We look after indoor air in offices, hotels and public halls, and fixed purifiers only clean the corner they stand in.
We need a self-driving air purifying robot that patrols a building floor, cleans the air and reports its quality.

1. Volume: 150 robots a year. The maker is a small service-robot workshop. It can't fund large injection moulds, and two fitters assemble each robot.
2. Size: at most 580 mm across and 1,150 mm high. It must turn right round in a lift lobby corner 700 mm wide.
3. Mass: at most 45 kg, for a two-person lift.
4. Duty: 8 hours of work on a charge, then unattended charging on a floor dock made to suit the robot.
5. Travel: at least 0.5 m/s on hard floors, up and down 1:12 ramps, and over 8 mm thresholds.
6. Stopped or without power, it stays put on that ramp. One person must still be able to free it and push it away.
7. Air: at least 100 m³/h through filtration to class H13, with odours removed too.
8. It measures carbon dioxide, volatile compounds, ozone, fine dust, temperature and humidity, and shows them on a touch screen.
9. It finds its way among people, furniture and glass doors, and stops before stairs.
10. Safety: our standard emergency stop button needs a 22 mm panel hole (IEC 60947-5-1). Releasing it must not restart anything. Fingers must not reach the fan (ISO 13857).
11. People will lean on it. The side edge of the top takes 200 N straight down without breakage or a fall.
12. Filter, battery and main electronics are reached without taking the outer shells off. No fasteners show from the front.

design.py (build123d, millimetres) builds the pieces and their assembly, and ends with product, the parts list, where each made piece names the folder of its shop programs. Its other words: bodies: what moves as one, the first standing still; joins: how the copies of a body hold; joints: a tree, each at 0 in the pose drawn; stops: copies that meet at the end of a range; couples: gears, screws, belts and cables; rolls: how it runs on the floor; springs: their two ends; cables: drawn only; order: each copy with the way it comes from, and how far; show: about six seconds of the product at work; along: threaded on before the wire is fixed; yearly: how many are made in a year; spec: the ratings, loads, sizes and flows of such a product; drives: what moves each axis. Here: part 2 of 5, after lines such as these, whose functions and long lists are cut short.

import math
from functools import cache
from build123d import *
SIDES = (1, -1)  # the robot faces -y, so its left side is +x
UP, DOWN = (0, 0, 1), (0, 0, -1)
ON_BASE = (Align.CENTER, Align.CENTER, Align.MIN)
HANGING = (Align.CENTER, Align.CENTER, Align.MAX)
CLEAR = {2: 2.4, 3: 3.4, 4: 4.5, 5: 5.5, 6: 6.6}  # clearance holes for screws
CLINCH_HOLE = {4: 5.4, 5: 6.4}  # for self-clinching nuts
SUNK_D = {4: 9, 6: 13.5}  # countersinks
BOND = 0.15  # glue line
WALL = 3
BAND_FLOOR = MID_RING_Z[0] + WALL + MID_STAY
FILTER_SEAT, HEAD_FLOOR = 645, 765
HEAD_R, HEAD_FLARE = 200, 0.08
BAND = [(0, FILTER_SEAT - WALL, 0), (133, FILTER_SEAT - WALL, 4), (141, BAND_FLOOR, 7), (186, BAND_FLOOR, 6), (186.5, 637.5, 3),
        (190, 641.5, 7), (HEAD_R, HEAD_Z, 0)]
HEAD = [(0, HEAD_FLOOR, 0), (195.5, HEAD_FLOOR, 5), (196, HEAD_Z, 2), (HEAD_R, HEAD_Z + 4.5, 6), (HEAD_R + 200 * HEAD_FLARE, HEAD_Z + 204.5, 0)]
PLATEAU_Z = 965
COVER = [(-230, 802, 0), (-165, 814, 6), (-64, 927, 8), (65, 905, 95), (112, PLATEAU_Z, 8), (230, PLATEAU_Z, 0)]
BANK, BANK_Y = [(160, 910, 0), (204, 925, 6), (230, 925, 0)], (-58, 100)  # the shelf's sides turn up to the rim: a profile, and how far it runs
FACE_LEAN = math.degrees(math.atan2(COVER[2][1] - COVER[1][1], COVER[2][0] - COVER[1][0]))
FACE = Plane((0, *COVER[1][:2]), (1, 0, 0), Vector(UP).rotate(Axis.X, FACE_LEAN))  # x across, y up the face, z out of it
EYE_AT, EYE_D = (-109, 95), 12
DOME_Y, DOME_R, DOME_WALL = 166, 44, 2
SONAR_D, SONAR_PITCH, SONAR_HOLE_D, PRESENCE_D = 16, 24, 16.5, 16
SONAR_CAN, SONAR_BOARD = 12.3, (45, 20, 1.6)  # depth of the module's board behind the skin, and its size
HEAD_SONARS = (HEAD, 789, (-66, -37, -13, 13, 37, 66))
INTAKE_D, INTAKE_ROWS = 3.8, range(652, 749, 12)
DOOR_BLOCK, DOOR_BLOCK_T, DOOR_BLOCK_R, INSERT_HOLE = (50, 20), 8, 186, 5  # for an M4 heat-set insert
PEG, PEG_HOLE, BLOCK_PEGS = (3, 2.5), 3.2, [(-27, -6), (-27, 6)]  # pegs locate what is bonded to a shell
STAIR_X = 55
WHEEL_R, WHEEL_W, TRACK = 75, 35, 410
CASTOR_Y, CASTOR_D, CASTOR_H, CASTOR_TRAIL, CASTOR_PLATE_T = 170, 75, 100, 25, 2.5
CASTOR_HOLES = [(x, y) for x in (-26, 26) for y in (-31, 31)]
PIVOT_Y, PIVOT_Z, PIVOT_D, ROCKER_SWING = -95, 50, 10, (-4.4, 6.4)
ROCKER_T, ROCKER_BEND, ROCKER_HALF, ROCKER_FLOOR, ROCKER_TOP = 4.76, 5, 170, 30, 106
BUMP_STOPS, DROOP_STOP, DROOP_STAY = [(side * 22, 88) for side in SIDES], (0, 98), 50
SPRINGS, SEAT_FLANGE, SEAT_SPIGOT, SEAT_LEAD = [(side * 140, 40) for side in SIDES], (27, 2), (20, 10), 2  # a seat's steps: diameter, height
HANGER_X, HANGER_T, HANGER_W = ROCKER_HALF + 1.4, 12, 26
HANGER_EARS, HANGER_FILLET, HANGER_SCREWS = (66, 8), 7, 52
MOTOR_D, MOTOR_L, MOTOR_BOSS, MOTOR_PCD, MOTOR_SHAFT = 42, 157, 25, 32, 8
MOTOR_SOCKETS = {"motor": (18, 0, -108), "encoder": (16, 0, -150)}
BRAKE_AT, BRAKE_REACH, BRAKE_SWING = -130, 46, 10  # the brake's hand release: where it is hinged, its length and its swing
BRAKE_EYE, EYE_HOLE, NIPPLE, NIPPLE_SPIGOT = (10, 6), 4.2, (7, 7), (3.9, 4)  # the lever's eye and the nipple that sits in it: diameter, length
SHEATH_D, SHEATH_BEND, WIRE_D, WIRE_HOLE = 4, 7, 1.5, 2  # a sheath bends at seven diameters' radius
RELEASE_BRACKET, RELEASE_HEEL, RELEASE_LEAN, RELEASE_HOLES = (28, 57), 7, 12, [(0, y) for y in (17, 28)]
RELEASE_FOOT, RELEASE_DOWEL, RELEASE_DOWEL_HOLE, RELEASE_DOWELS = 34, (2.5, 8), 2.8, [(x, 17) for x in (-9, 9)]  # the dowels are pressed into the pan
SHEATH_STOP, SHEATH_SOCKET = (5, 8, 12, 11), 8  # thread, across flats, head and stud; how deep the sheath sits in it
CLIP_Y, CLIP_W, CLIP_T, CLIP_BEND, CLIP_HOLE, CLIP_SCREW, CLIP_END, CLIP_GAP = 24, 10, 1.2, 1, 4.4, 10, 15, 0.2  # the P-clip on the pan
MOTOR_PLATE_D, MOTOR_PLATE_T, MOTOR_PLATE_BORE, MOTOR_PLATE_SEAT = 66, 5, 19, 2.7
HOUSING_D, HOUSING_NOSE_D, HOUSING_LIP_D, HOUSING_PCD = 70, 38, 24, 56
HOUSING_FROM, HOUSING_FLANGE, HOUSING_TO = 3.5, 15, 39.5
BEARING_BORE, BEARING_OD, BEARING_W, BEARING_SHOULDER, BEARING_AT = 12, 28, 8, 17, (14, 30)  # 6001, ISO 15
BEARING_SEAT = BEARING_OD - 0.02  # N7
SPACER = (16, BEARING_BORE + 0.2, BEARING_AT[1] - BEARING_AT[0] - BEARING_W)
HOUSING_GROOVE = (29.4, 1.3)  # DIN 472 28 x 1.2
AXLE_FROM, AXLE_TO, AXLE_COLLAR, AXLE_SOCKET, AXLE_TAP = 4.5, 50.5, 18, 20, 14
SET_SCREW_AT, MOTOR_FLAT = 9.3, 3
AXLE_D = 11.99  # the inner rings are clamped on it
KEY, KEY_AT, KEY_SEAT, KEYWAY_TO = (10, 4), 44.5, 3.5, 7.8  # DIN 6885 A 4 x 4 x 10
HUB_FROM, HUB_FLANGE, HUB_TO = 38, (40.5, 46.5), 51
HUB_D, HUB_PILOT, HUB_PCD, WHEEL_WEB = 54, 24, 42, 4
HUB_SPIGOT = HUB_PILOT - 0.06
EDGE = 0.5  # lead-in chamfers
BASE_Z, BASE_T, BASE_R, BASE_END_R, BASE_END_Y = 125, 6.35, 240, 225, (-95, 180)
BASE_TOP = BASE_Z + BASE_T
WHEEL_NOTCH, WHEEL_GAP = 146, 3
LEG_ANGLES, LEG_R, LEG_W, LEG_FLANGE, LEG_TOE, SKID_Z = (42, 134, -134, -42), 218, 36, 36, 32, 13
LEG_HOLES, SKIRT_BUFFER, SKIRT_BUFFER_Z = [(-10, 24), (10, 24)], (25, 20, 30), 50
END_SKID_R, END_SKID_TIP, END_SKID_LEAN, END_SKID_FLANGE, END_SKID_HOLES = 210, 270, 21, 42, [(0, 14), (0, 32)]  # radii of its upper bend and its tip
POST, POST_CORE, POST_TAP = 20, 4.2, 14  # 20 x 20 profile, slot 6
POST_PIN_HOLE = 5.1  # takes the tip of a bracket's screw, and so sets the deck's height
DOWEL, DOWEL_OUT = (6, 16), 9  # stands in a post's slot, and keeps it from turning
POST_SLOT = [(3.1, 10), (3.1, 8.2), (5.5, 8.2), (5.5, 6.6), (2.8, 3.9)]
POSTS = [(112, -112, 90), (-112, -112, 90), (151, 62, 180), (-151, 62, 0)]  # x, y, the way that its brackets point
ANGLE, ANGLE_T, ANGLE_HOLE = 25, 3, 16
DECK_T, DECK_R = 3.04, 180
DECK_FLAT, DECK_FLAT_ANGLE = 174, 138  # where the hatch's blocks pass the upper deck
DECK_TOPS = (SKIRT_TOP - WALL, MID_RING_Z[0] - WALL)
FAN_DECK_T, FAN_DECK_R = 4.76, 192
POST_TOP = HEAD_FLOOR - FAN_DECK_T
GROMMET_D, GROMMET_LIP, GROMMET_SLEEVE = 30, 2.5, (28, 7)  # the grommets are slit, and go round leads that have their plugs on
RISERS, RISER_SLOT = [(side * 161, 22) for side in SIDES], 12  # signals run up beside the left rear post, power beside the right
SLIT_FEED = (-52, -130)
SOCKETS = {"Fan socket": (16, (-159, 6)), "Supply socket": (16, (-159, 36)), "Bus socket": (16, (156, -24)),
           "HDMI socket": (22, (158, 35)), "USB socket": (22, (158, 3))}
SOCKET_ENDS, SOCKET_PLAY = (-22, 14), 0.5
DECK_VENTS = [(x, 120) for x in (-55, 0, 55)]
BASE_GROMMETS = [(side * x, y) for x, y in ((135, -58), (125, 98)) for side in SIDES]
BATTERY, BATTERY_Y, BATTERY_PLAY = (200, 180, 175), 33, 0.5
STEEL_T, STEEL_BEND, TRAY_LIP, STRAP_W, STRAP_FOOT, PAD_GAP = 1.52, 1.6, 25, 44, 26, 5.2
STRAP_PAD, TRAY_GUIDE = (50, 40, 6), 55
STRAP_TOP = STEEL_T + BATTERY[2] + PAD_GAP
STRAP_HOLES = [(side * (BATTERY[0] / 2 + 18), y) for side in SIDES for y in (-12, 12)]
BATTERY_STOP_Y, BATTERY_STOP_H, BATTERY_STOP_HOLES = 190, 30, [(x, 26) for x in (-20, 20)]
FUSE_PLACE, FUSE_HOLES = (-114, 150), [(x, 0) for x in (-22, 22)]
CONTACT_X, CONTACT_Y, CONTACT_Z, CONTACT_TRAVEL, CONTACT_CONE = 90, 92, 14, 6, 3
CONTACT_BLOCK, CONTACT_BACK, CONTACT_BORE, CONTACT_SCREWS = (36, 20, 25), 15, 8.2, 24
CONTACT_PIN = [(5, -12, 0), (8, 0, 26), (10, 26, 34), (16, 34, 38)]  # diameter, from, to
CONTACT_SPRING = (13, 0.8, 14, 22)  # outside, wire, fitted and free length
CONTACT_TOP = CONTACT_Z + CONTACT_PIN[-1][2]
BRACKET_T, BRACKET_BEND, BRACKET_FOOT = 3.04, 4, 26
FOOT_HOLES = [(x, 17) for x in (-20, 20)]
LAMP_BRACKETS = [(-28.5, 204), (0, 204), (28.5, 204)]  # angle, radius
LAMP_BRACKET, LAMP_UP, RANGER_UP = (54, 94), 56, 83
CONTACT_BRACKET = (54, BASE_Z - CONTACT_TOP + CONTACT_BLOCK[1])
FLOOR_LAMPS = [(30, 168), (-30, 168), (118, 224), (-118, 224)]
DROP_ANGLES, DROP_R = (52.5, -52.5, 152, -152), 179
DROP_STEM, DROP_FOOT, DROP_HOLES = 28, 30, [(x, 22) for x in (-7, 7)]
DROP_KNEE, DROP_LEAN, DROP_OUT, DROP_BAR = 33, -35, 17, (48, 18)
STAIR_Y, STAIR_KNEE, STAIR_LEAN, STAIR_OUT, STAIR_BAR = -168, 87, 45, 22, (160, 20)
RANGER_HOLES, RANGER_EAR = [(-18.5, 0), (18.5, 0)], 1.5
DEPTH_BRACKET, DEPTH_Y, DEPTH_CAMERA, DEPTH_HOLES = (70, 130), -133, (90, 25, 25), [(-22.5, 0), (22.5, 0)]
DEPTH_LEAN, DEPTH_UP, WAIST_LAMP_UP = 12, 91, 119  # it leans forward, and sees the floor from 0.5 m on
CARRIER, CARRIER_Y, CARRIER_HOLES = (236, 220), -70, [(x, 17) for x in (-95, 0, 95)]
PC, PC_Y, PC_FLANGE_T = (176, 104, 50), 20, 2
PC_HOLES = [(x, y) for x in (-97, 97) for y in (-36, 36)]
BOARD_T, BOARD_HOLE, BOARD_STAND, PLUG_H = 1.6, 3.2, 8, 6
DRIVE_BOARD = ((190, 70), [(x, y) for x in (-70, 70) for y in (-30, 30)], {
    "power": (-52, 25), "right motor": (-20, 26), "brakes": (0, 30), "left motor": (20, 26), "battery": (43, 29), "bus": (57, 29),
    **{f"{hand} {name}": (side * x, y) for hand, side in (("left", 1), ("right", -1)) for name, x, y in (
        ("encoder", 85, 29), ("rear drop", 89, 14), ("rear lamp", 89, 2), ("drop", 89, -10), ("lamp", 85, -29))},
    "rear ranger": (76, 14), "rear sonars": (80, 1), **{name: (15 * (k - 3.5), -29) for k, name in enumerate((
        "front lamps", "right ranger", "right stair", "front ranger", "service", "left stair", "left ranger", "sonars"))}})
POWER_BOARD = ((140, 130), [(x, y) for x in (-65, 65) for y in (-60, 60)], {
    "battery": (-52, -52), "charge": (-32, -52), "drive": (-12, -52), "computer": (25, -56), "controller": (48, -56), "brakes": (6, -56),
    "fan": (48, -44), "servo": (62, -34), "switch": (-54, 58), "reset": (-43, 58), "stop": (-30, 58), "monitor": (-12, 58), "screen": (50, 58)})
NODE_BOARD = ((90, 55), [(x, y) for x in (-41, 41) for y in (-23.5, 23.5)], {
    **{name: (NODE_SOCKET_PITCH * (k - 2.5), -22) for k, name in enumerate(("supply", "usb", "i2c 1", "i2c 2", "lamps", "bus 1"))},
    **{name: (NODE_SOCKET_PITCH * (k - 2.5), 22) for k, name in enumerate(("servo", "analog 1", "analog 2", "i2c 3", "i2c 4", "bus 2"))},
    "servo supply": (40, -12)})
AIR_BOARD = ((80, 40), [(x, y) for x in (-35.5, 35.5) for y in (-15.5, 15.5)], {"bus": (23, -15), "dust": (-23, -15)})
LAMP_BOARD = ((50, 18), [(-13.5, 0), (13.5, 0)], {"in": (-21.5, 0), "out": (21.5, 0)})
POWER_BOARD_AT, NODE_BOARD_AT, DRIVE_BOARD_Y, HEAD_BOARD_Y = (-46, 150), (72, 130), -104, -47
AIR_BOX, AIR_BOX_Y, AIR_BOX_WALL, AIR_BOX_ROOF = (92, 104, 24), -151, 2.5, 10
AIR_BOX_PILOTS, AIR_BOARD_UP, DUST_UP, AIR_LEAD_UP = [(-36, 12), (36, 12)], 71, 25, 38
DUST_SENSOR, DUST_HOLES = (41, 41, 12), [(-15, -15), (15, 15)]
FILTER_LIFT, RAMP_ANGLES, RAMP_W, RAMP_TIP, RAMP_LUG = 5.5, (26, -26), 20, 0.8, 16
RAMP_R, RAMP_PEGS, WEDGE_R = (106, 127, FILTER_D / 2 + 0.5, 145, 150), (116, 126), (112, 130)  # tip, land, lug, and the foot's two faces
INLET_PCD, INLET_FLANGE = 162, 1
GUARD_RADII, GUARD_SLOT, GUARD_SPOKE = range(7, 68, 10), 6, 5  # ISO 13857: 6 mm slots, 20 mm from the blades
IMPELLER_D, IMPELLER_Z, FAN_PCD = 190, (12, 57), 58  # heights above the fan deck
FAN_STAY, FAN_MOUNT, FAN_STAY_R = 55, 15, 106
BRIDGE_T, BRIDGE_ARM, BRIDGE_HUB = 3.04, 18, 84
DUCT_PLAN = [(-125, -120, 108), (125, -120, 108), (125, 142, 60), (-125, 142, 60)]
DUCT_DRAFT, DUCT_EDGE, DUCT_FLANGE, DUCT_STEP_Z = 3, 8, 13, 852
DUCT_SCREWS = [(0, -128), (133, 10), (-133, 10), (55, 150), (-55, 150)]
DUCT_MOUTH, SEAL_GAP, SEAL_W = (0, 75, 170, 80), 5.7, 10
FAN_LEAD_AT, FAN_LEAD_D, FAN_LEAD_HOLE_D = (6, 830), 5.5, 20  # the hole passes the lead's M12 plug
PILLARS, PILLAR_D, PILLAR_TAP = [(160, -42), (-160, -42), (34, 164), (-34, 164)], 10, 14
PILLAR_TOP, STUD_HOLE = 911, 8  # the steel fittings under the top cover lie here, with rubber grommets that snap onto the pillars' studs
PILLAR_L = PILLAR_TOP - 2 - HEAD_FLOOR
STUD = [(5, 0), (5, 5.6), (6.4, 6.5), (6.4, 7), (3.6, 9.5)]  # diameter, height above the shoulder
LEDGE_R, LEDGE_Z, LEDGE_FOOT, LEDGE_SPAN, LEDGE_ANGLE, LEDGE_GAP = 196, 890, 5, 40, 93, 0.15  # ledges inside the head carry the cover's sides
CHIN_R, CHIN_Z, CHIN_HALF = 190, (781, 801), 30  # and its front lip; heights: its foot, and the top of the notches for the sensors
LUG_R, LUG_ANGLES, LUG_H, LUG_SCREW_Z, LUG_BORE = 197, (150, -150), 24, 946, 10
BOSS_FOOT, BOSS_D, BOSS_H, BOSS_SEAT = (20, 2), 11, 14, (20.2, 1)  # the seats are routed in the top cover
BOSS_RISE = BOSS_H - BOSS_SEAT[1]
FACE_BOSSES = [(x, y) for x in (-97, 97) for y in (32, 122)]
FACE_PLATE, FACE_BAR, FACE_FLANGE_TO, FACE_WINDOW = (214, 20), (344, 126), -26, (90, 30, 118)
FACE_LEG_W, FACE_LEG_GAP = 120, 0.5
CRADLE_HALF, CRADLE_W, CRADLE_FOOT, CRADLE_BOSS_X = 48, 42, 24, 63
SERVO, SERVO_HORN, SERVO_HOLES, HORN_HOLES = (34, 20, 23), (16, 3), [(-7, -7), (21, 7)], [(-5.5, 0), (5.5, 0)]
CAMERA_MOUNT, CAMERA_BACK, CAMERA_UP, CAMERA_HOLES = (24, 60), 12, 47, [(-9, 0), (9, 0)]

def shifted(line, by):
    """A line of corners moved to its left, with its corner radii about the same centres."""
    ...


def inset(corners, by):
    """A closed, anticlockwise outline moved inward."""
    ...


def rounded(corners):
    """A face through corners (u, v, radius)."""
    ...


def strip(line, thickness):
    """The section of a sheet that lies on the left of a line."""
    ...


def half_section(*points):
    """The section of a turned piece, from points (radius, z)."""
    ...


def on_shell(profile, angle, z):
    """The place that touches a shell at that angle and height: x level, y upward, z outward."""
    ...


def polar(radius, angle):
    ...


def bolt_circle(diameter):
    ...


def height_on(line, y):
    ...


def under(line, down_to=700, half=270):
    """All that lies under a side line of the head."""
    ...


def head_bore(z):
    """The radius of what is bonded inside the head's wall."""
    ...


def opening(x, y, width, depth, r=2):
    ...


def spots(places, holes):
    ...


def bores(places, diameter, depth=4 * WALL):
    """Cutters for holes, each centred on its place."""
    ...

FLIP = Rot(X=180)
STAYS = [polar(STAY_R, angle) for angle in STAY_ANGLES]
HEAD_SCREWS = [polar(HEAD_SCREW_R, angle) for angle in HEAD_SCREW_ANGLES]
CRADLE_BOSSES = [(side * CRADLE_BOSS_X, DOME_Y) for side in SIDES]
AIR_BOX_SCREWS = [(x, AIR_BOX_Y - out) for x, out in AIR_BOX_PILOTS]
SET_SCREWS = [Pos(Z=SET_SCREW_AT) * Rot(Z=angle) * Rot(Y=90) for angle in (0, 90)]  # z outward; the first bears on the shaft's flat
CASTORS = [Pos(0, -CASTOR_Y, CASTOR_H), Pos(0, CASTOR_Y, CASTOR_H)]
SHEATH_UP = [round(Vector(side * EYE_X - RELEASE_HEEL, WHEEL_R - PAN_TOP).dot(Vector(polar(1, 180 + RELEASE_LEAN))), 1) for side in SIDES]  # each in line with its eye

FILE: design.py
def make_bearing_housing():
    seat, lip, (groove_d, groove_w) = BEARING_SEAT / 2, BEARING_AT[1] + BEARING_W, HOUSING_GROOVE
    with BuildPart() as housing:
        revolve(half_section((MOTOR_PLATE_D / 2, HOUSING_FROM), (HOUSING_D / 2, HOUSING_FROM), (HOUSING_D / 2, HOUSING_FLANGE),
                             (HOUSING_NOSE_D / 2, HOUSING_FLANGE), (HOUSING_NOSE_D / 2, HOUSING_TO - EDGE), (HOUSING_NOSE_D / 2 - EDGE, HOUSING_TO),
                             (HOUSING_LIP_D / 2, HOUSING_TO), (HOUSING_LIP_D / 2, lip), (seat, lip), (seat, MOTOR_PLATE_T + EDGE),
                             (seat + EDGE, MOTOR_PLATE_T), (MOTOR_PLATE_D / 2, MOTOR_PLATE_T)), Axis.Z)
        with Locations((0, 0, BEARING_AT[0])):
            Cylinder(groove_d / 2, groove_w, align=HANGING, mode=Mode.SUBTRACT)
        add(bores(bolt_circle(HOUSING_PCD), CLEAR[5], 2 * HOUSING_FLANGE), mode=Mode.SUBTRACT)
        with Locations(*SET_SCREWS):  # the set screws go in through these
            Cylinder(CLEAR[5] / 2, HOUSING_D, align=ON_BASE, mode=Mode.SUBTRACT)
    return housing.part


def make_axle():
    r, collar = AXLE_D / 2, AXLE_COLLAR / 2
    with BuildPart() as axle:
        revolve(half_section((MOTOR_SHAFT / 2 + EDGE, AXLE_FROM), (collar, AXLE_FROM), (collar, BEARING_AT[0]), (r, BEARING_AT[0]), (r, AXLE_TO - EDGE),
                             (r - EDGE, AXLE_TO), (2.5, AXLE_TO), (2.5, AXLE_TO - AXLE_TAP), (0, AXLE_TO - AXLE_TAP), (0, AXLE_FROM + AXLE_SOCKET),
                             (MOTOR_SHAFT / 2, AXLE_FROM + AXLE_SOCKET), (MOTOR_SHAFT / 2, AXLE_FROM + EDGE)), Axis.Z)
        with Locations(*SET_SCREWS):
            Cylinder(2.5, collar + 1, align=ON_BASE, mode=Mode.SUBTRACT)
        with BuildSketch(Plane((KEY_SEAT, 0, KEY_AT), UP, (1, 0, 0))):
            SlotOverall(*KEY)
        extrude(amount=r, mode=Mode.SUBTRACT)
    return axle.part


def make_bearing_spacer():
    with BuildPart() as spacer:
        Cylinder(SPACER[0] / 2, SPACER[2], align=ON_BASE)
        Hole(SPACER[1] / 2)
    return spacer.part


def make_wheel_hub():
    bore, nose, pilot = BEARING_BORE / 2, BEARING_SHOULDER / 2, HUB_SPIGOT / 2
    with BuildPart() as hub:
        revolve(half_section((bore + EDGE, HUB_FROM), (nose, HUB_FROM), (nose, HUB_FLANGE[0]), (HUB_D / 2, HUB_FLANGE[0]), (HUB_D / 2, HUB_FLANGE[1]),
                             (pilot, HUB_FLANGE[1]), (pilot, HUB_TO - EDGE), (pilot - EDGE, HUB_TO), (bore, HUB_TO), (bore, HUB_FROM + EDGE)), Axis.Z)
        with BuildSketch():
            Rectangle(KEYWAY_TO, KEY[1], align=(Align.MIN, Align.CENTER))
        extrude(amount=HUB_TO, mode=Mode.SUBTRACT)
        add(bores(bolt_circle(HUB_PCD), 5, 2 * HUB_TO), mode=Mode.SUBTRACT)
    return hub.part


# ================================================================ frame
def standing(angle, radius, z):
    """The place of an upright bracket that looks outward; its foot points to +y."""
    return Rot(Z=angle) * Pos(0, -radius, z)


def on_upright(bracket, up, x=0, lean=0):
    return bracket * Rot(X=lean) * Pos(x, 0, up) * Rot(X=90)


LAMP_STANDS = [standing(*at, BASE_TOP) for at in LAMP_BRACKETS]
FLOOR_LAMP_AT = [standing(*at, BASE_Z) * FLIP for at in FLOOR_LAMPS]
DROP_STANDS = [standing(angle, DROP_R, BASE_Z) * Rot(Y=180) for angle in DROP_ANGLES]
DROP_SEAT = on_upright(Pos(Z=DROP_KNEE), DROP_OUT, 0, DROP_LEAN)
BATTERY_STOP_AT = standing(180, BATTERY_STOP_Y, BASE_TOP)
STAIR_STAND = Pos(0, STAIR_Y, BASE_TOP)
STAIR_SEATS = [on_upright(Pos(Z=STAIR_KNEE), STAIR_OUT, side * STAIR_X, STAIR_LEAN) * Rot(Z=180) for side in SIDES]
CONTACT_AT = [Pos(side * CONTACT_X, CONTACT_Y, CONTACT_TOP) * Rot(Z=-90 * side) * FLIP for side in SIDES]  # z down the pin, y toward the bracket
CONTACT_TAPS = [Pos(side * CONTACT_SCREWS / 2, CONTACT_BACK, CONTACT_BLOCK[1] / 2) * Rot(X=-90) for side in SIDES]
CONTACT_STANDS = [place * Pos(0, CONTACT_BACK, CONTACT_TOP - BASE_Z) for place in CONTACT_AT]
LEG_AT = [standing(angle, LEG_R, BASE_Z) * Rot(Y=180) for angle in LEG_ANGLES]
END_SKID_AT = [standing(angle, END_SKID_R, BASE_Z) * Rot(Y=180) for angle in (0, 180)]
HANGER_SCREW_AT = [(side * (HANGER_X + HANGER_T / 2), PIVOT_Y + k * HANGER_SCREWS / 2) for side in SIDES for k in SIDES]
FUSE_AT = Pos(*FUSE_PLACE, BASE_TOP) * Rot(Z=90)
TRAY_AT = Pos(0, BATTERY_Y, BASE_TOP)
DRIVE_BOARD_AT = Pos(0, DRIVE_BOARD_Y, BASE_TOP + BOARD_STAND)
POST_AT = [Pos(x, y) * Rot(Z=way) for x, y, way in POSTS]
POST_FACES = [place * Pos(POST / 2, 0) for place in POST_AT]
POST_PIN_AT = [Pos(POST / 2, 0, top - DECK_T - ANGLE_HOLE - BASE_TOP) * Rot(Y=90) for top in DECK_TOPS]
DEPTH_STAND = Pos(0, DEPTH_Y, DECK_TOPS[0])
CARRIER_STAND = Pos(0, CARRIER_Y, DECK_TOPS[0])
PC_AT = Pos(0, PC_Y, DECK_TOPS[0])


def in_plan(places):
    return [(place.position.X, place.position.Y) for place in places]


DECK_NUTS = (STAYS + in_plan(spots([PC_AT], PC_HOLES) + spots([DEPTH_STAND], FOOT_HOLES) + spots([CARRIER_STAND], CARRIER_HOLES)), STAYS)


SUNK_CASTOR_HOLES = in_plan(spots(CASTORS, CASTOR_HOLES))
SUNK_SKID_HOLES = in_plan(spots(END_SKID_AT, END_SKID_HOLES))  # sunk, for the battery slides out over the rear ones
DOWEL_AT = in_plan(spots(POST_AT, [(DOWEL_OUT, 0)]))


def make_base_plate():
    """Its front and rear are cut back so that the skirt's sensors pass."""
    holes = {
        GROMMET_D: BASE_GROMMETS,
        DOWEL[0]: DOWEL_AT,
        CLEAR[5]: [post[:2] for post in POSTS] + in_plan(spots(LEG_AT, LEG_HOLES)),
        5: in_plan(spots([TRAY_AT], STRAP_HOLES)) + HANGER_SCREW_AT,
        4: in_plan(spots([*LAMP_STANDS, STAIR_STAND, *CONTACT_STANDS], FOOT_HOLES) + spots(DROP_STANDS, DROP_HOLES)
                   + spots([BATTERY_STOP_AT], BATTERY_STOP_HOLES)) + [*BUMP_STOPS, DROOP_STOP, *SPRINGS],
        3: in_plan(spots(FLOOR_LAMP_AT, LAMP_BOARD[1]) + spots([DRIVE_BOARD_AT], DRIVE_BOARD[1]) + spots([FUSE_AT], FUSE_HOLES)),
    }
    with BuildPart() as plate:
        with BuildSketch():
            Circle(BASE_R)
            with Locations((0, sum(BASE_END_Y) / 2)):
                Rectangle(3 * BASE_R, BASE_END_Y[1] - BASE_END_Y[0], mode=Mode.INTERSECT)
            Circle(BASE_END_R)
            with Locations(*[(side * (TRACK / 2 + WHEEL_W / 2 - WHEEL_GAP), 0) for side in SIDES]):
                RectangleRounded(2 * WHEEL_W, WHEEL_NOTCH, 4, mode=Mode.SUBTRACT)
            for diameter, places in holes.items():
                with Locations(*places):
                    Circle(diameter / 2, mode=Mode.SUBTRACT)
        extrude(amount=BASE_T)
        with Locations(*[(*at, BASE_T) for at in SUNK_CASTOR_HOLES + SUNK_SKID_HOLES]):
            CounterSinkHole(CLEAR[6] / 2, SUNK_D[6] / 2, counter_sink_angle=90)
    return plate.part


def make_corner_leg():
    """It hangs under the base plate, backs the skirt's foot through a buffer, and its toe is a skid against tipping. z is down."""
    drop, outside = BASE_Z - SKID_Z, ROCKER_BEND + ROCKER_T
    with BuildPart() as leg:
        extrude(Plane.YZ * strip([(LEG_TOE, drop, 0), (0, drop, outside), (0, 0, outside), (LEG_FLANGE, 0, 0)], ROCKER_T), LEG_W / 2, both=True)
        ends = leg.edges().filter_by(Axis.Z).group_by(Axis.Y)
        fillet(ends[-1] + ends[-2], 4)
        add(bores(LEG_HOLES, 5) + bores([on_upright(Pos(), BASE_Z - SKIRT_BUFFER_Z)], 4), mode=Mode.SUBTRACT)
    return leg.part


def make_end_skid():
    """A skid against tipping, straight ahead or behind. It leans out between the castor's swing and the skirt's sensors. z is down."""
    nose = BASE_Z - SKID_Z - ROCKER_T
    knee = -nose * math.tan(math.radians(END_SKID_LEAN))
    line = [(END_SKID_R - END_SKID_TIP, nose, 0), (knee, nose, ROCKER_BEND), (0, 0, ROCKER_BEND + ROCKER_T), (END_SKID_FLANGE, 0, 0)]
    with BuildPart() as skid:
        extrude(Plane.YZ * strip(line, ROCKER_T), LEG_W / 2, both=True)
        ends = skid.edges().filter_by(Axis.Z).group_by(Axis.Y)
        fillet(ends[0] + ends[-1], 8)
        add(bores(END_SKID_HOLES, 6), mode=Mode.SUBTRACT)
    return skid.part


def post_outline():
    side = [(9.5, 10), *POST_SLOT, *[(-x, y) for x, y in POST_SLOT[::-1]], (-9.5, 10)]
    return [point for turn in (1, 1j, -1, -1j) for x, y in side for point in [((complex(x, y) * turn).real, (complex(x, y) * turn).imag)]]


def make_post():
    length = POST_TOP - BASE_TOP
    with BuildPart() as post:
        with BuildSketch():
            Polygon(*post_outline(), align=None)
            Circle(POST_CORE / 2, mode=Mode.SUBTRACT)
        extrude(amount=length)
        add(bores([(0, 0, 0), (0, 0, length)], 5, 2 * POST_TAP) + bores(POST_PIN_AT, POST_PIN_HOLE, 3 * POST), mode=Mode.SUBTRACT)
    return post.part


def make_deck_bracket():
    """One leg lies on the post at x = 0, the other under the deck at z = 0."""
    with BuildPart() as bracket:
        with BuildSketch(Plane.XZ):
            Rectangle(ANGLE, ANGLE_T, align=(Align.MIN, Align.MAX))
            Rectangle(ANGLE_T, ANGLE, align=(Align.MIN, Align.MAX))
        extrude(amount=POST / 2, both=True)
        add(bores([(ANGLE_HOLE, 0)], CLINCH_HOLE[5]) + bores([Pos(Z=-ANGLE_HOLE) * Rot(Y=90)], CLEAR[5]), mode=Mode.SUBTRACT)
    return bracket.part


def deck(nuts, grommets, flats=()):
    """The risers' holes are slotted to the edge, so that leads are laid in from the side."""
    holes = {GROMMET_D: grommets, CLINCH_HOLE[4]: nuts, CLEAR[5]: in_plan(spots(POST_FACES, [(ANGLE_HOLE, 0)])), 44: DECK_VENTS}
    with BuildPart() as plate:
        with BuildSketch():
            Circle(DECK_R)
            for angle in flats:
                with Locations(standing(angle, DECK_FLAT, 0)):
                    Rectangle(DECK_R, DECK_R, align=(Align.CENTER, Align.MAX), mode=Mode.SUBTRACT)
            with Locations(*[post[:2] for post in POSTS]):
                Rectangle(POST + 0.6, POST + 0.6, mode=Mode.SUBTRACT)
            with Locations(*[(x + math.copysign(GROMMET_D / 2, x), y) for x, y in RISERS]):
                Rectangle(GROMMET_D, RISER_SLOT, mode=Mode.SUBTRACT)
            for diameter, places in holes.items():
                with Locations(*places):
                    Circle(diameter / 2, mode=Mode.SUBTRACT)
        extrude(amount=DECK_T)
    return plate.part


def make_lower_deck():
    return deck(DECK_NUTS[0], RISERS)


def make_upper_deck():
    return deck(DECK_NUTS[1], [*RISERS, SLIT_FEED], [side * DECK_FLAT_ANGLE for side in SIDES])


def sockets_of(thread):
    return [at for d, at in SOCKETS.values() if d == thread]


def make_fan_deck():
    """Its underside is flush, for the filter passes close under it; the inlet's slots keep fingers from the impeller while the filter is out."""
    holes = {CLEAR[5]: [post[:2] for post in POSTS], CLEAR[3]: AIR_BOX_SCREWS, 4: HEAD_SCREWS, 3: DUCT_SCREWS + bolt_circle(INLET_PCD),
             **{d + SOCKET_PLAY: sockets_of(d) for d in (16, 22)}}
    with BuildPart() as plate:
        with BuildSketch():
            Circle(FAN_DECK_R)
            for radius in reversed(GUARD_RADII):
                Circle(radius + GUARD_SLOT, mode=Mode.SUBTRACT)
                Circle(radius)
            for angle in (0, 90):
                Rectangle(INLET_PCD, GUARD_SPOKE, angle)
            for diameter, places in holes.items():
                with Locations(*places):
                    Circle(diameter / 2, mode=Mode.SUBTRACT)
        extrude(amount=FAN_DECK_T)
        with Locations(*[Pos(*at) * FLIP for at in PILLARS + bolt_circle(2 * FAN_STAY_R)]):
            CounterSinkHole(CLEAR[4] / 2, SUNK_D[4] / 2, counter_sink_angle=90)
    return plate.part

def make_battery_tray():
    """The battery slides in from the rear, between two guides and under the strap, up to the front lip."""
    (width, depth, _), outside = BATTERY, STEEL_BEND + STEEL_T
    front, side = (size / 2 + BATTERY_PLAY + STEEL_T for size in (depth, width))
    with BuildPart() as tray:
        extrude(Plane.YZ * strip([(-front, TRAY_LIP, 0), (-front, 0, outside), (depth / 2, 0, 0)], STEEL_T), width / 2 - 2 * outside, both=True)
        guides = strip([(-side, TRAY_LIP, 0), (-side, 0, outside), (side, 0, outside), (side, TRAY_LIP, 0)], STEEL_T)
        extrude(Plane.XZ.offset(-depth / 2) * guides, TRAY_GUIDE, dir=(0, -1, 0))
        fillet(tray.edges().filter_by(lambda edge: edge.length < 2).group_by(Axis.Z)[-1], 5)
        with BuildSketch():  # ears under the strap's feet
            RectangleRounded(width + 2 * STRAP_FOOT + 4, STRAP_W, 4)
        extrude(amount=STEEL_T)
        add(bores(STRAP_HOLES, CLEAR[5]), mode=Mode.SUBTRACT)
    return tray.part


def hat(half, foot, low, high):
    """A bent strap seen along y: feet at low, crown at high."""
    inside, outside = STEEL_BEND, STEEL_BEND + STEEL_T
    first, second = (outside, inside) if high > low else (inside, outside)
    line = [(-half - foot, low, 0), (-half, low, first), (-half, high, second), (half, high, second), (half, low, first), (half + foot, low, 0)]
    return Plane.XZ * strip(line, STEEL_T)


def make_battery_strap():
    with BuildPart() as strap:
        extrude(hat(BATTERY[0] / 2 + BATTERY_PLAY, STRAP_FOOT, STEEL_T, STRAP_TOP), STRAP_W / 2, both=True)
        add(bores(STRAP_HOLES, CLEAR[5]), mode=Mode.SUBTRACT)
    return strap.part


def upright(size, foot_holes, holes, thickness=BRACKET_T, bend=BRACKET_BEND, foot=BRACKET_FOOT, foot_d=CLEAR[4], lean=0):
    """An L of sheet whose outer faces meet on the x axis, its foot on z = 0; holes lists places (x, up) in the upright by diameter."""
    width, height = size
    line = [(*polar(height, 180 + lean), 0), (0, 0, bend + thickness), (foot, 0, 0)]
    with BuildPart() as bracket:
        extrude(Plane.YZ * strip(line, thickness), width / 2, both=True)
        across = Axis((0, 0, 0), (0, 1, 0)).located(Rot(X=lean))
        fillet(bracket.edges().filter_by(across).group_by(Axis.Z)[-1] + bracket.edges().filter_by(Axis.Z).group_by(Axis.Y)[-1], 3)
        add(bores(foot_holes, foot_d), mode=Mode.SUBTRACT)
        for diameter, places in holes.items():
            add(bores([on_upright(Pos(), up, x, lean) for x, up in places], diameter), mode=Mode.SUBTRACT)
    return bracket.part


def raised(holes, x, up):
    return [(x + u, up + v) for u, v in holes]


def make_lamp_bracket():
    return upright(LAMP_BRACKET, FOOT_HOLES, {3: raised(LAMP_BOARD[1], 0, LAMP_UP) + raised(RANGER_HOLES, 0, RANGER_UP)})


def make_depth_camera_bracket():
    return upright(DEPTH_BRACKET, FOOT_HOLES, {3: raised(LAMP_BOARD[1], 0, WAIST_LAMP_UP), CLEAR[3]: raised(DEPTH_HOLES, 0, DEPTH_UP)}, lean=DEPTH_LEAN)


def make_contact_bracket():
    return upright(CONTACT_BRACKET, FOOT_HOLES, {CLEAR[4]: [(side * CONTACT_SCREWS / 2, CONTACT_BRACKET[1] - CONTACT_BLOCK[1] / 2) for side in SIDES]})


def make_release_bracket():
    """It stands on the rocker between the brake levers, and takes the thrust of both sheaths."""
    with BuildPart() as bracket:
        add(upright(RELEASE_BRACKET, RELEASE_HOLES, {CLEAR[5]: [(0, up) for up in SHEATH_UP]}, foot=RELEASE_FOOT, lean=RELEASE_LEAN))
        add(bores(RELEASE_DOWELS, RELEASE_DOWEL_HOLE), mode=Mode.SUBTRACT)
    return bracket.part


def make_battery_stop():
    """Its short leg shuts the battery in, its long one carries the rear ranger."""
    (width, height), reach, outside = LAMP_BRACKET, BATTERY_STOP_Y - BATTERY_Y - BATTERY[1] / 2 - BATTERY_PLAY, BRACKET_BEND + BRACKET_T
    with BuildPart() as stop:
        extrude(Plane.YZ * strip([(0, height, 0), (0, 0, outside), (reach, 0, outside), (reach, BATTERY_STOP_H, 0)], BRACKET_T), width / 2, both=True)
        ends = stop.edges().filter_by(Axis.Y).group_by(Axis.Z)
        fillet(ends[-1] + ends[-2], 3)
        add(bores(BATTERY_STOP_HOLES, CLEAR[4]) + bores(spots([on_upright(Pos(), RANGER_UP)], RANGER_HOLES), 3), mode=Mode.SUBTRACT)
    return stop.part


def sensor_bracket(stem, foot, foot_holes, knee, lean, out, bar, seats):
    """A stem with a foot, and above its knee a leaning cross bar that carries rangers."""
    y, up = polar(out + bar[1] / 2, 180 + lean)
    line = [(y, knee + up, 0), (0, knee, BRACKET_BEND + BRACKET_T * (lean < 0)), (0, 0, BRACKET_BEND + BRACKET_T), (foot, 0, 0)]
    with BuildPart() as bracket:
        extrude(Plane.YZ * strip(line, BRACKET_T), stem / 2, both=True)
        fillet(bracket.edges().filter_by(Axis.Z).group_by(Axis.Y)[-1], 3)
        with BuildSketch(Plane(on_upright(Pos(Z=knee), out, 0, lean))):
            RectangleRounded(*bar, 3)
        extrude(amount=-BRACKET_T)
        add(bores(foot_holes, CLEAR[4]) + bores(spots(seats, RANGER_HOLES), 3), mode=Mode.SUBTRACT)
    return bracket.part


def make_stair_sensor_bracket():
    return sensor_bracket(LAMP_BRACKET[0], BRACKET_FOOT, FOOT_HOLES, STAIR_KNEE, STAIR_LEAN, STAIR_OUT, STAIR_BAR, STAIR_SEATS)


def make_drop_sensor_bracket():
    """It hangs under the base plate; z is down."""
    return sensor_bracket(DROP_STEM, DROP_FOOT, DROP_HOLES, DROP_KNEE, DROP_LEAN, DROP_OUT, DROP_BAR, [DROP_SEAT])


def make_board_carrier():
    return upright(CARRIER, CARRIER_HOLES, {3: raised(POWER_BOARD[1], *POWER_BOARD_AT) + raised(NODE_BOARD[1], *NODE_BOARD_AT)})


def make_contact_block():
    width, length, height = CONTACT_BLOCK
    with BuildPart() as block:
        with Locations((0, CONTACT_BACK - height / 2)):
            Box(width, height, length, align=ON_BASE)
        Hole(CONTACT_BORE / 2)
        add(bores(CONTACT_TAPS, 4, 2 * height), mode=Mode.SUBTRACT)
    return block.part


def make_charging_contact():
    with BuildPart() as pin:
        for diameter, start, end in CONTACT_PIN:
            with Locations((0, 0, start)):
                Cylinder(diameter / 2, end - start, align=ON_BASE)
        chamfer(pin.edges().group_by(Axis.Z)[0], EDGE)
        chamfer(pin.edges().group_by(Axis.Z)[-1], CONTACT_CONE)
    return pin.part


def make_contact_spring():
    outside, wire, fitted, _ = CONTACT_SPRING
    return ring(outside, outside - 2 * wire, fitted)


# ================================================================ air path and head fittings
def duct_top():
    """The duct's side line: under the screen, over the fan, and up to the ramp."""
    chamfer_line, ramp = shifted(COVER[1:3], -38), shifted(COVER, -WALL - SEAL_GAP)
    knee = chamfer_line[0][0] + (DUCT_STEP_Z - chamfer_line[0][1]) / math.tan(math.radians(FACE_LEAN))
    return [(*chamfer_line[0][:2], 0), (knee, DUCT_STEP_Z, 20), (-14, DUCT_STEP_Z, 8), (-6, height_on(ramp, -6), 12), ramp[3], (*ramp[4][:2], 12), (160, ramp[4][1], 0)]


def duct_body(less=0):
    """The duct's outer form, or with less its inner one."""
    rise = PLATEAU_Z - HEAD_FLOOR
    with BuildPart() as body:
        loft([Pos(Z=HEAD_FLOOR + z) * rounded(inset(DUCT_PLAN, less + z * math.tan(math.radians(DUCT_DRAFT)))) for z in (0, rise)], ruled=True)
        add(under(shifted(duct_top(), -less)), mode=Mode.INTERSECT)
        tops = [face for face in body.faces() if face.normal_at().Z > 0.1]
        edges = [edge for face in tops for edge in face.edges()]
        fillet([edge for edge in edges if edges.count(edge) == 1], DUCT_EDGE - less)
    return body.part


HEAD_BOARD_AT = Pos(0, HEAD_BOARD_Y, DUCT_STEP_Z + BOARD_STAND)
FAN_LEAD_HOLE = Pos(DUCT_PLAN[0][0] + (FAN_LEAD_AT[1] - HEAD_FLOOR) * math.tan(math.radians(DUCT_DRAFT)), *FAN_LEAD_AT) * Rot(Y=DUCT_DRAFT - 90)


def make_outlet_duct():
    outside, inside = duct_body(), duct_body(WALL)
    with BuildPart() as duct:
        extrude(Pos(Z=HEAD_FLOOR) * rounded(inset(DUCT_PLAN, -DUCT_FLANGE)), WALL, dir=UP)
        add(outside)
        add(inside, mode=Mode.SUBTRACT)
        extrude(Pos(Z=DUCT_STEP_Z) * opening(*DUCT_MOUTH, 6), PLATEAU_Z - DUCT_STEP_Z, dir=UP, mode=Mode.SUBTRACT)
        add(bores([(*at, HEAD_FLOOR) for at in DUCT_SCREWS], CLEAR[3]) + bores(spots([HEAD_BOARD_AT], NODE_BOARD[1]), CLEAR[3], 30), mode=Mode.SUBTRACT)
        add(bores([FAN_LEAD_HOLE], FAN_LEAD_HOLE_D), mode=Mode.SUBTRACT)
    return duct.part


def make_fan_bridge():
    with BuildPart() as bridge:
        with BuildSketch():
            Circle(BRIDGE_HUB / 2)
            for angle in (45, 135):
                SlotCenterToCenter(2 * FAN_STAY_R, BRIDGE_ARM, rotation=angle)
            with Locations(*bolt_circle(2 * FAN_STAY_R), *bolt_circle(FAN_PCD)):
                Circle(CLEAR[4] / 2, mode=Mode.SUBTRACT)
            Circle(15, mode=Mode.SUBTRACT)
        extrude(amount=BRIDGE_T)
    return bridge.part


def ramp_nose(tip, land):
    """The side line (radius, height) of a slope that lifts the filter, from the top of the lug that centres it."""
    lug = RAMP_R[2]
    return [(lug, FILTER_SEAT + RAMP_LUG, 0), (lug, FILTER_SEAT + FILTER_LIFT, 0), (land, FILTER_SEAT + FILTER_LIFT, 0), (tip, FILTER_SEAT + RAMP_TIP, 0),
            (tip, FILTER_SEAT, 0)]


def make_filter_ramp():
    """Pegged and bonded on the band's seat, with a foot on the band's floor. y runs outward."""
    tip, land, _, near, far = RAMP_R
    foot = [(near, FILTER_SEAT, 2), (near, BAND_FLOOR + WALL, 0), (far, BAND_FLOOR + WALL, 0), (far, FILTER_SEAT + RAMP_LUG, 4)]
    with BuildPart() as ramp:
        extrude(Plane.YZ * rounded(ramp_nose(tip, land) + foot), RAMP_W / 2, both=True)
        with Locations(*[(0, radius, FILTER_SEAT) for radius in RAMP_PEGS]):
            Cylinder(PEG[0] / 2, PEG[1], align=HANGING)
    return ramp.part


def make_filter_wedge():
    """Bonded inside the door, with its pegs in two intake holes; it slides on the band's seat."""
    top = INTAKE_ROWS[1] + 6
    with BuildPart() as wedge:
        side = [*ramp_nose(*WEDGE_R), (HEAD_R, FILTER_SEAT, 0), (HEAD_R, top, 0), (HEAD_R - 25, top, 10)]
        extrude(Plane.YZ * rounded(side), RAMP_W / 2, both=True)
        back = shifted([(*corner[:2], 0) for corner in BAND[-2:]], WALL + BOND)
        revolve(half_section((0, back[0][1]), *back, (0, back[1][1])), Axis.Z, mode=Mode.INTERSECT)
        add(bores([on_shell(BAND, 180, z) * Pos(Z=-WALL) for z in INTAKE_ROWS[:2]], INTAKE_D - 0.2, 2 * PEG[1]))
    return wedge.part


def make_cover_pillar():
    """Screwed to the fan deck; its stud snaps into a grommet under the top cover."""
    stud = [(d / 2, PILLAR_L + up) for d, up in STUD]
    with BuildPart() as pillar:
        revolve(half_section((0, 0), (PILLAR_D / 2, 0), (PILLAR_D / 2, PILLAR_L), *stud, (0, stud[-1][1])), Axis.Z)
        add(bores([(0, 0, 0)], 4, 2 * PILLAR_TAP), mode=Mode.SUBTRACT)
    return pillar.part


def make_shelf_ledge():
    """Bonded inside the head's wall, in a jig; the shelf's turned-up side lies on it."""
    bank = shifted(BANK, -WALL - LEDGE_GAP)
    top, edge = bank[-1][1], height_on(bank, LEDGE_R)
    section = half_section((head_bore(LEDGE_Z) - LEDGE_FOOT, LEDGE_Z), (head_bore(LEDGE_Z), LEDGE_Z), (head_bore(top), top), bank[1], (LEDGE_R, edge), (LEDGE_R, edge - 5))
    with BuildPart() as ledge:
        revolve(section.rotate(Axis.Z, -90 - LEDGE_SPAN / 2), Axis.Z, LEDGE_SPAN)
    return ledge.part


LIP_LEAN = math.degrees(math.atan2(COVER[1][1] - COVER[0][1], COVER[1][0] - COVER[0][0]))
CHIN_AT = Pos(0, *COVER[1][:2]) * Rot(X=LIP_LEAN) * Pos(Z=-WALL - LEDGE_GAP)


def make_chin_ledge():
    """Bonded inside the head's wall, astride the sensors; the cover's front lip lies on its top, at z = 0."""
    (low, notch), high = CHIN_Z, COVER[1][1]
    section = half_section((CHIN_R, low), (head_bore(low), low), (head_bore(high), high), (CHIN_R, high))
    sensors = [(0, PRESENCE_D + 4), *((angle, SONAR_BOARD[0] + 3) for angle in HEAD_SONARS[2] if abs(angle) < CHIN_HALF)]
    with BuildPart() as ledge:
        add(CHIN_AT.inverse() * Solid.revolve(section.rotate(Axis.Z, -90 - CHIN_HALF), 2 * CHIN_HALF, Axis.Z))
        split(bisect_by=Plane.XY, keep=Keep.BOTTOM)
        for angle, width in sensors:
            with Locations(CHIN_AT.inverse() * standing(angle, CHIN_R, notch)):
                Box(width, 30, 30, align=HANGING, mode=Mode.SUBTRACT)
    return ledge.part


def make_cover_lug():
    """Its spigot is cemented in a seat under the plateau; a screw through the head's wall holds the cover down by it."""
    top, spigot = PLATEAU_Z - WALL - BOND, BOSS_FOOT[0]
    with BuildPart() as lug:
        with BuildSketch(Plane.XY.offset(top)):
            with Locations((0, -LUG_R)):
                Circle(spigot / 2)
                Rectangle(spigot, spigot, align=(Align.CENTER, Align.MAX))
        extrude(amount=-LUG_H)
        revolve(half_section((0, top - LUG_H), *[(head_bore(z), z) for z in (top - LUG_H, top)], (0, top)), Axis.Z, mode=Mode.INTERSECT)
        with Locations((0, -LUG_R, top)):
            Cylinder(spigot / 2, BOSS_SEAT[1], align=ON_BASE)
        add(bores([on_shell(HEAD, 0, LUG_SCREW_Z)], INSERT_HOLE, 2 * (WALL + LUG_BORE)), mode=Mode.SUBTRACT)
    return lug.part


def make_bonded_boss():
    """Its foot, at z = 0, is cemented in a seat under the top cover, or behind a screw hole in the skirt."""
    with BuildPart() as boss:
        Cylinder(BOSS_FOOT[0] / 2, BOSS_FOOT[1], align=ON_BASE)
        Cylinder(BOSS_D / 2, BOSS_H, align=ON_BASE)
        Hole(2)
    return boss.part


FACE_BACK = FACE.offset(-WALL - BOSS_RISE)  # the screen plate's front


def make_screen_plate():
    """It presses the screen onto its gasket; the level flange sits on the front pillars, and the leg takes a push on the face down to the fan deck."""
    (width, start), (bar_width, bar_from), top = FACE_PLATE, FACE_BAR, PILLAR_TOP + STEEL_T
    low = FACE_BACK.from_local_coords((0, start))
    knee = low.Y + (top - low.Z) / math.tan(math.radians(FACE_LEAN))
    line = [(low.Y, HEAD_FLOOR + FACE_LEG_GAP, 0), (low.Y, low.Z, STEEL_BEND + STEEL_T), (knee, top, STEEL_BEND + STEEL_T), (FACE_FLANGE_TO, top, 0)]
    with BuildPart() as plate:
        extrude(Plane.YZ * strip(line, -STEEL_T), bar_width / 2, both=True)
        with BuildSketch(FACE_BACK):
            add([opening(side * (width / 2 + 50), bar_from - 70, 100, 140, 6) for side in SIDES])
            add([opening(side * (FACE_LEG_W / 2 + 70), start - 36, 140, 80) for side in SIDES])
            add(opening(0, FACE_WINDOW[2], *FACE_WINDOW[:2], 4))
            with Locations(*FACE_BOSSES):
                Circle(CLEAR[4] / 2)
            with Locations(EYE_AT):
                Circle(EYE_D)
        extrude(amount=-50, mode=Mode.SUBTRACT)
        add(bores([(*at, top) for at in PILLARS[:2]], STUD_HOLE), mode=Mode.SUBTRACT)
    return plate.part


CRADLE_AT = Pos(0, DOME_Y, PILLAR_TOP)
CRADLE_H = PLATEAU_Z - WALL - BOSS_RISE - PILLAR_TOP


def make_camera_cradle():
    """It hangs under the dome, carries the pan servo and sits on the rear pillars."""
    with BuildPart() as cradle:
        extrude(hat(CRADLE_HALF, CRADLE_FOOT, CRADLE_H - STEEL_T, 0), CRADLE_W / 2, both=True)
        ends = cradle.edges().filter_by(Axis.Z).group_by(Axis.X)
        fillet(ends[0] + ends[-1], 4)
        add(bores([(x, 0, CRADLE_H) for x, _ in CRADLE_BOSSES], CLEAR[4]) + bores(SERVO_HOLES, CLEAR[2]), mode=Mode.SUBTRACT)
        add(bores(raised(PILLARS[2:], 0, -DOME_Y), STUD_HOLE), mode=Mode.SUBTRACT)
    return cradle.part


def make_camera_mount():
    return upright(CAMERA_MOUNT, raised(HORN_HOLES, 0, CAMERA_BACK), {CLEAR[2]: raised(CAMERA_HOLES, 0, CAMERA_UP)}, STEEL_T, 2, CAMERA_BACK + 8, CLEAR[2])


def make_air_sensor_box():
    """It hangs under the fan deck, open toward the band; the fan draws a little air past the sensors and out of the slots in its back. y is up."""
    width, height, depth = AIR_BOX
    stands = raised(AIR_BOARD[1], 0, AIR_BOARD_UP)
    with BuildPart() as box:
        extrude(opening(0, height / 2, width, height, 3), depth)
        room = height - AIR_BOX_ROOF - AIR_BOX_WALL
        extrude(Pos(Z=AIR_BOX_WALL) * opening(0, AIR_BOX_WALL + room / 2, width - 2 * AIR_BOX_WALL, room), depth, mode=Mode.SUBTRACT)
        with Locations(*stands):
            Cylinder(3.5, BOARD_STAND, align=ON_BASE)
            Hole(1.15)
        with BuildSketch():
            with Locations((0, AIR_BOARD_UP)):
                with GridLocations(8, 1, 5, 1):
                    SlotOverall(24, 3, rotation=90)
            with Locations(*raised(DUST_HOLES, 0, DUST_UP)):
                Circle(CLEAR[2] / 2)
        extrude(amount=AIR_BOX_WALL, mode=Mode.SUBTRACT)
        add(bores([Pos(x, height, out) * Rot(X=90) for x, out in AIR_BOX_PILOTS], 2.3, 2 * AIR_BOX_ROOF + 2), mode=Mode.SUBTRACT)
        with Locations((width / 2, AIR_LEAD_UP, depth)):  # notch for the lead
            Box(4 * AIR_BOX_WALL, 8, 12, mode=Mode.SUBTRACT)
    return box.part


def board(layout):
    size, holes, _ = layout
    with BuildPart() as blank:
        with BuildSketch():
            Rectangle(*size)
            with Locations(*holes):
                Circle(BOARD_HOLE / 2, mode=Mode.SUBTRACT)
        extrude(amount=BOARD_T)
    return blank.part


def make_drive_board():
    return board(DRIVE_BOARD)


def make_power_board():
    return board(POWER_BOARD)


def make_controller_board():
    return board(NODE_BOARD)


def make_air_board():
    return board(AIR_BOARD)


def make_lamp_board():
    return board(LAMP_BOARD)


# ================================================================ bought parts
def ring(outside, bore, length):
    with BuildPart() as part:
        Cylinder(outside / 2, length, align=ON_BASE)
        Hole(bore / 2)
    return part.part


def stepped(*steps, bore=0):
    """A round part from steps (diameter, from, to)."""
    with BuildPart() as part:
        for diameter, start, end in steps:
            with Locations((0, 0, start)):
                Cylinder(diameter / 2, end - start, align=ON_BASE)
        if bore:
            Hole(bore / 2)
    return part.part


SCREW_HEADS = {  # diameter, height, hexagon socket
    "ISO7380": {3: (5.7, 1.65, 2), 4: (7.6, 2.2, 2.5), 5: (9.5, 2.75, 3), 6: (10.5, 3.3, 4)},
    "ISO4762": {2: (3.8, 2, 1.5), 5: (8.5, 5, 4)},
    "ISO10642": {4: (8.96, 2.48, 2.5), 6: (13.44, 3.72, 4)},
    "ISO4026": {5: (5, 0, 2.5)},
    "TAPPING": {2.2: (4.2, 1.8, 1.5), 2.9: (5.5, 2.4, 2)},
}


@cache
def screw(name):
    kind, size = name.split()
    d, length = map(float, size.lstrip("M").split("x"))
    head_d, head_h, key = SCREW_HEADS[kind][d]
    head = {"ISO10642": [(head_d / 2, 0), (d / 2, -head_h)], "ISO4026": [(d / 2, 0)], "ISO4762": [(head_d / 2, head_h), (head_d / 2, 0), (d / 2, 0)]}.get(
        kind, [(0.22 * head_d, head_h), (0.44 * head_d, 0.55 * head_h, 0.25 * head_d), (head_d / 2, 0), (d / 2, 0)])
    top = head[0][1]
    with BuildPart() as part:
        revolve(half_section((0, top), *head, (d / 2, 0.12 * d - length), (0.38 * d, -length), (0, -length)), Axis.Z)
        with BuildSketch(Plane.XY.offset(top)):
            RegularPolygon(key / 2 * (0.8 if kind == "TAPPING" else 1), 6, major_radius=False)
        extrude(amount=-0.5 * key, mode=Mode.SUBTRACT)
    return part.part


def hexagon(d, flats, height, stud=0, tapped=None):
    """A nut or a spacer; a stud points to -z."""
    with BuildPart() as part:
        with BuildSketch():
            RegularPolygon(flats / 2, 6, major_radius=False)
        extrude(amount=height)
        if stud:
            Cylinder(d / 2, stud, align=HANGING)
        add(bores([(0, 0, height)] + [(0, 0, 0)] * (not stud), d, 2 * (tapped or height)), mode=Mode.SUBTRACT)
    return part.part


def circlip(outside, bore, thickness):
    with BuildPart() as clip:
        add(ring(outside, bore, thickness))
        Box(outside, 0.2 * bore, 4 * thickness, align=(Align.MIN, Align.CENTER, Align.CENTER), mode=Mode.SUBTRACT)
    return clip.part


def grommet(panel, hole=GROMMET_D, lip=GROMMET_LIP, sleeve=GROMMET_SLEEVE, through=None):
    """Its lower lip is tapered, to be pushed through the hole. A slit is left closed"""
    groove, flange, bore = hole / 2, hole / 2 + lip, (through or hole - 2 * lip) / 2
    with BuildPart() as rubber:
        revolve(half_section((bore, -2), (groove - 0.5, -2), (flange - 1, 0), (groove, 0), (groove, panel), (flange, panel), (flange, panel + 2, 1.2), (bore, panel + 2)), Axis.Z)
        if sleeve:
            add(Pos(Z=panel + 2) * ring(sleeve[0], 2 * bore, sleeve[1]))
    return rubber.part


def make_cable_tie():
    """It draws a grommet's sleeve shut on the leads, and so takes their pull off the plugs."""
    bore = GROMMET_SLEEVE[0]
    with BuildPart() as tie:
        with Locations((0, bore / 2 + 0.2)):
            Box(6.4, 4.4, 6.2, align=(Align.CENTER, Align.MIN, Align.CENTER))
        add(stepped((bore + 2.4, -1.8, 1.8), bore=bore))
    return tie.part


def panel_socket(thread):
    """It takes a plug from either side; z = 0 is the panel's upper face."""
    low, high = SOCKET_ENDS
    return stepped((thread - 3, low, low + 8), (thread, low + 8, 0), (thread + 4, 0, 3), (thread - 3, 3, high))


def make_key():
    with BuildPart() as key:
        with BuildSketch():
            SlotOverall(*KEY)
        extrude(amount=KEY[1])
    return key.part


def make_slot_nut():
    """z = 0 is the post's face, x runs along the slot."""
    half = [(2.9, -0.6), (2.9, -1.8), (4.8, -1.8), (4.8, -3.3), (2.9, -5.2)]
    with BuildPart() as nut:
        with BuildSketch(Plane.YZ):
            Polygon(*half[::-1], *[(-y, z) for y, z in half], align=None)
        extrude(amount=6, both=True)
        Hole(2.5)
    return nut.part


def make_gearmotor():
    with BuildPart() as motor:
        gearbox, brake, encoder = -50, 40 - MOTOR_L, 14 - MOTOR_L
        add(stepped((MOTOR_BOSS, 0, 2.5), (MOTOR_D, gearbox, 0), (MOTOR_D - 0.4, brake, gearbox), (40, encoder, brake), (37.6, -MOTOR_L, encoder)))
        with Locations(*MOTOR_SOCKETS.values()):  # sunk, keyed four-way sockets
            Box(MOTOR_D, 14, 9, align=(Align.MIN, Align.CENTER, Align.CENTER), mode=Mode.SUBTRACT)
        add(bores(bolt_circle(MOTOR_PCD), 4, 16) + bores([(0, 0)], MOTOR_SHAFT + 0.1, 16), mode=Mode.SUBTRACT)
        with Locations((-11, 0, BRAKE_AT - 2)):  # the release lever's slot
            Box(MOTOR_D, 5.2, 9.2, align=(Align.MAX, Align.CENTER, Align.CENTER), mode=Mode.SUBTRACT)
    return motor.part


def make_brake_lever():
    """Screwed into the brake's release yoke. Drawn toward the encoder, it lifts the armature, and opens a switch in the coil's lead."""
    with BuildPart() as lever:
        with Locations(Pos(-12, 0, BRAKE_AT) * Rot(Y=-90)):
            Cylinder(2.5, BRAKE_REACH - 15, align=ON_BASE)
        with Locations((-BRAKE_REACH, 0, BRAKE_AT)):  # the eye for the cable
            Cylinder(BRAKE_EYE[0] / 2, BRAKE_EYE[1])
            Hole(EYE_HOLE / 2)
    return lever.part


def make_wire_nipple():
    """Its spigot sits in the lever's eye, and its shoulder bears on the eye's outer face."""
    with BuildPart() as nipple:
        add(stepped((NIPPLE_SPIGOT[0], -NIPPLE_SPIGOT[1], 0), (NIPPLE[0], 0, NIPPLE[1]), bore=WIRE_D))
        with BuildSketch(Plane.YZ.offset(NIPPLE[0] / 2)):
            with Locations((0, NIPPLE[1] / 2)):
                RegularPolygon(0.75, 6, major_radius=False)
        extrude(amount=-1.5, mode=Mode.SUBTRACT)
    return nipple.part


def make_sheath_stop():
    """The sheath bears on the floor of its socket, and the wire runs on through the stud."""
    thread, flats, height, stud = SHEATH_STOP
    with BuildPart() as stop:
        with BuildSketch():
            RegularPolygon(flats / 2, 6, major_radius=False)
        extrude(amount=height)
        Cylinder(thread / 2, stud, align=HANGING)
        with Locations((0, 0, height)):
            CounterBoreHole(WIRE_HOLE / 2, SHEATH_D / 2 + 0.1, SHEATH_SOCKET)
    return stop.part


def make_sheath_clip():
    """Drawn closed; the sheath runs along y, and the screw stands at +x."""
    loop, bend, upper = (SHEATH_D + CLIP_T) / 2, CLIP_BEND + CLIP_T / 2, 1.5 * CLIP_T + CLIP_GAP  # to the middle of the band
    centre = loop + CLIP_T / 2
    fall = math.degrees(math.asin((centre - upper - bend) / (loop + bend)))
    knee = (loop + bend) * math.cos(math.radians(fall))
    with BuildPart() as clip:
        with BuildLine(Plane.XZ) as path:
            Line((CLIP_END, CLIP_T / 2), (0, CLIP_T / 2))
            CenterArc((0, centre), loop, -90, -270 - fall)
            CenterArc((knee, upper + bend), bend, 180 - fall, 90 + fall)
            Line((knee, upper), (CLIP_END, upper))
        with BuildSketch(Plane((CLIP_END, 0, CLIP_T / 2), (0, 1, 0), (-1, 0, 0))):
            Rectangle(CLIP_W, CLIP_T)
        sweep(path=path.line)
        add(bores([(CLIP_SCREW, 0)], CLIP_HOLE), mode=Mode.SUBTRACT)
        fillet(clip.edges().filter_by(Axis.Z).group_by(Axis.X)[-1], 0.4 * CLIP_W)
    return clip.part


RELEASE_TAIL, RELEASE_ROD = -28, -24
RELEASE_OUTLETS = [(-side * SHEATH_D / 2, 0) for side in SIDES]  # for the left brake's cable, and the right's


def make_release_control():
    with BuildPart() as control:
        add(stepped((16, 0, 2), (10, -16, 0), (8, RELEASE_TAIL, -16)))
        add(bores([(0, 0, 2)], 5.1, 54) + bores([(*at, RELEASE_TAIL) for at in RELEASE_OUTLETS], WIRE_HOLE, 8), mode=Mode.SUBTRACT)
    return control.part


def make_release_knob():
    """Pulled out and given a quarter turn, it locks, and holds both brakes off."""
    with BuildPart() as knob:
        revolve(half_section((0, RELEASE_ROD), (2.5, RELEASE_ROD), (2.5, 2), (4, 2), (4, 10, 2), (11, 11.5, 1), (11, 16, 2), (0, 16)), Axis.Z)
    return knob.part


def make_gearmotor_shaft():
    with BuildPart() as shaft:
        add(stepped((MOTOR_SHAFT - 0.02, -8, 22)))
        with Locations((MOTOR_FLAT, 0, 6)):
            Box(2, MOTOR_SHAFT, 16, align=(Align.MIN, Align.CENTER, Align.MIN), mode=Mode.SUBTRACT)
    return shaft.part


RIM_R = WHEEL_R - 10
WHEEL_FROM = (TRACK - WHEEL_W) / 2 - ROCKER_HALF
WHEEL_TO = WHEEL_FROM + WHEEL_W

def make_wheel_rim():
    web, face = HUB_FLANGE[1], HUB_FLANGE[1] + WHEEL_WEB
    with BuildPart() as rim:
        revolve(half_section((HUB_PILOT / 2, web), (RIM_R - 4, web, 3), (RIM_R - 3, WHEEL_FROM), (RIM_R, WHEEL_FROM), (RIM_R, WHEEL_TO), (RIM_R - 4, WHEEL_TO),
                             (RIM_R - 6, face), (HUB_PILOT / 2, face)), Axis.Z)
        add(bores(bolt_circle(HUB_PCD), CLEAR[5], 2 * WHEEL_TO), mode=Mode.SUBTRACT)
        with PolarLocations(43, 6):
            Hole(10)
    return rim.part


def make_tyre():
    with BuildPart() as tyre:
        revolve(half_section((RIM_R, WHEEL_FROM), (WHEEL_R, WHEEL_FROM, 6), (WHEEL_R, WHEEL_TO, 6), (RIM_R, WHEEL_TO)), Axis.Z)
    return tyre.part


CASTOR_AXLE = Pos(0, CASTOR_TRAIL, CASTOR_D / 2 - CASTOR_H) * Rot(Y=90)


def make_castor_plate():
    with BuildPart() as plate:
        extrude(opening(0, 0, 67, 77, 6), -CASTOR_PLATE_T)
        add(stepped((46, -6.5, -CASTOR_PLATE_T), (10, -14.2, -6.5), (15, -16.5, -14.2)))  # upper race and king pin
        add(bores(CASTOR_HOLES, CLEAR[6]), mode=Mode.SUBTRACT)
    return plate.part


def make_castor_fork():
    top = -11.5
    with BuildPart() as fork:
        extrude(Plane.XZ * strip([(18.5, -CASTOR_H, 0), (18.5, top, 6), (-18.5, top, 6), (-18.5, -CASTOR_H, 0)], 2.5), CASTOR_D, both=True)
        side = [(-24, top + 1, 0), (-24, top - 8, 0), (CASTOR_TRAIL - 2, -76, 8), (CASTOR_TRAIL + 13, -67, 8), (24, top + 1, 0)]
        extrude(Plane.YZ * rounded(side), CASTOR_D, both=True, mode=Mode.INTERSECT)
        add(stepped((48, top, -6.6)))  # lower race
        add(bores([(0, 0, top)], 10.1), mode=Mode.SUBTRACT)
        add(CASTOR_AXLE * stepped((13, -22, -18.5), (8, -18.5, 18.5), (13, 18.5, 22)))
    return fork.part
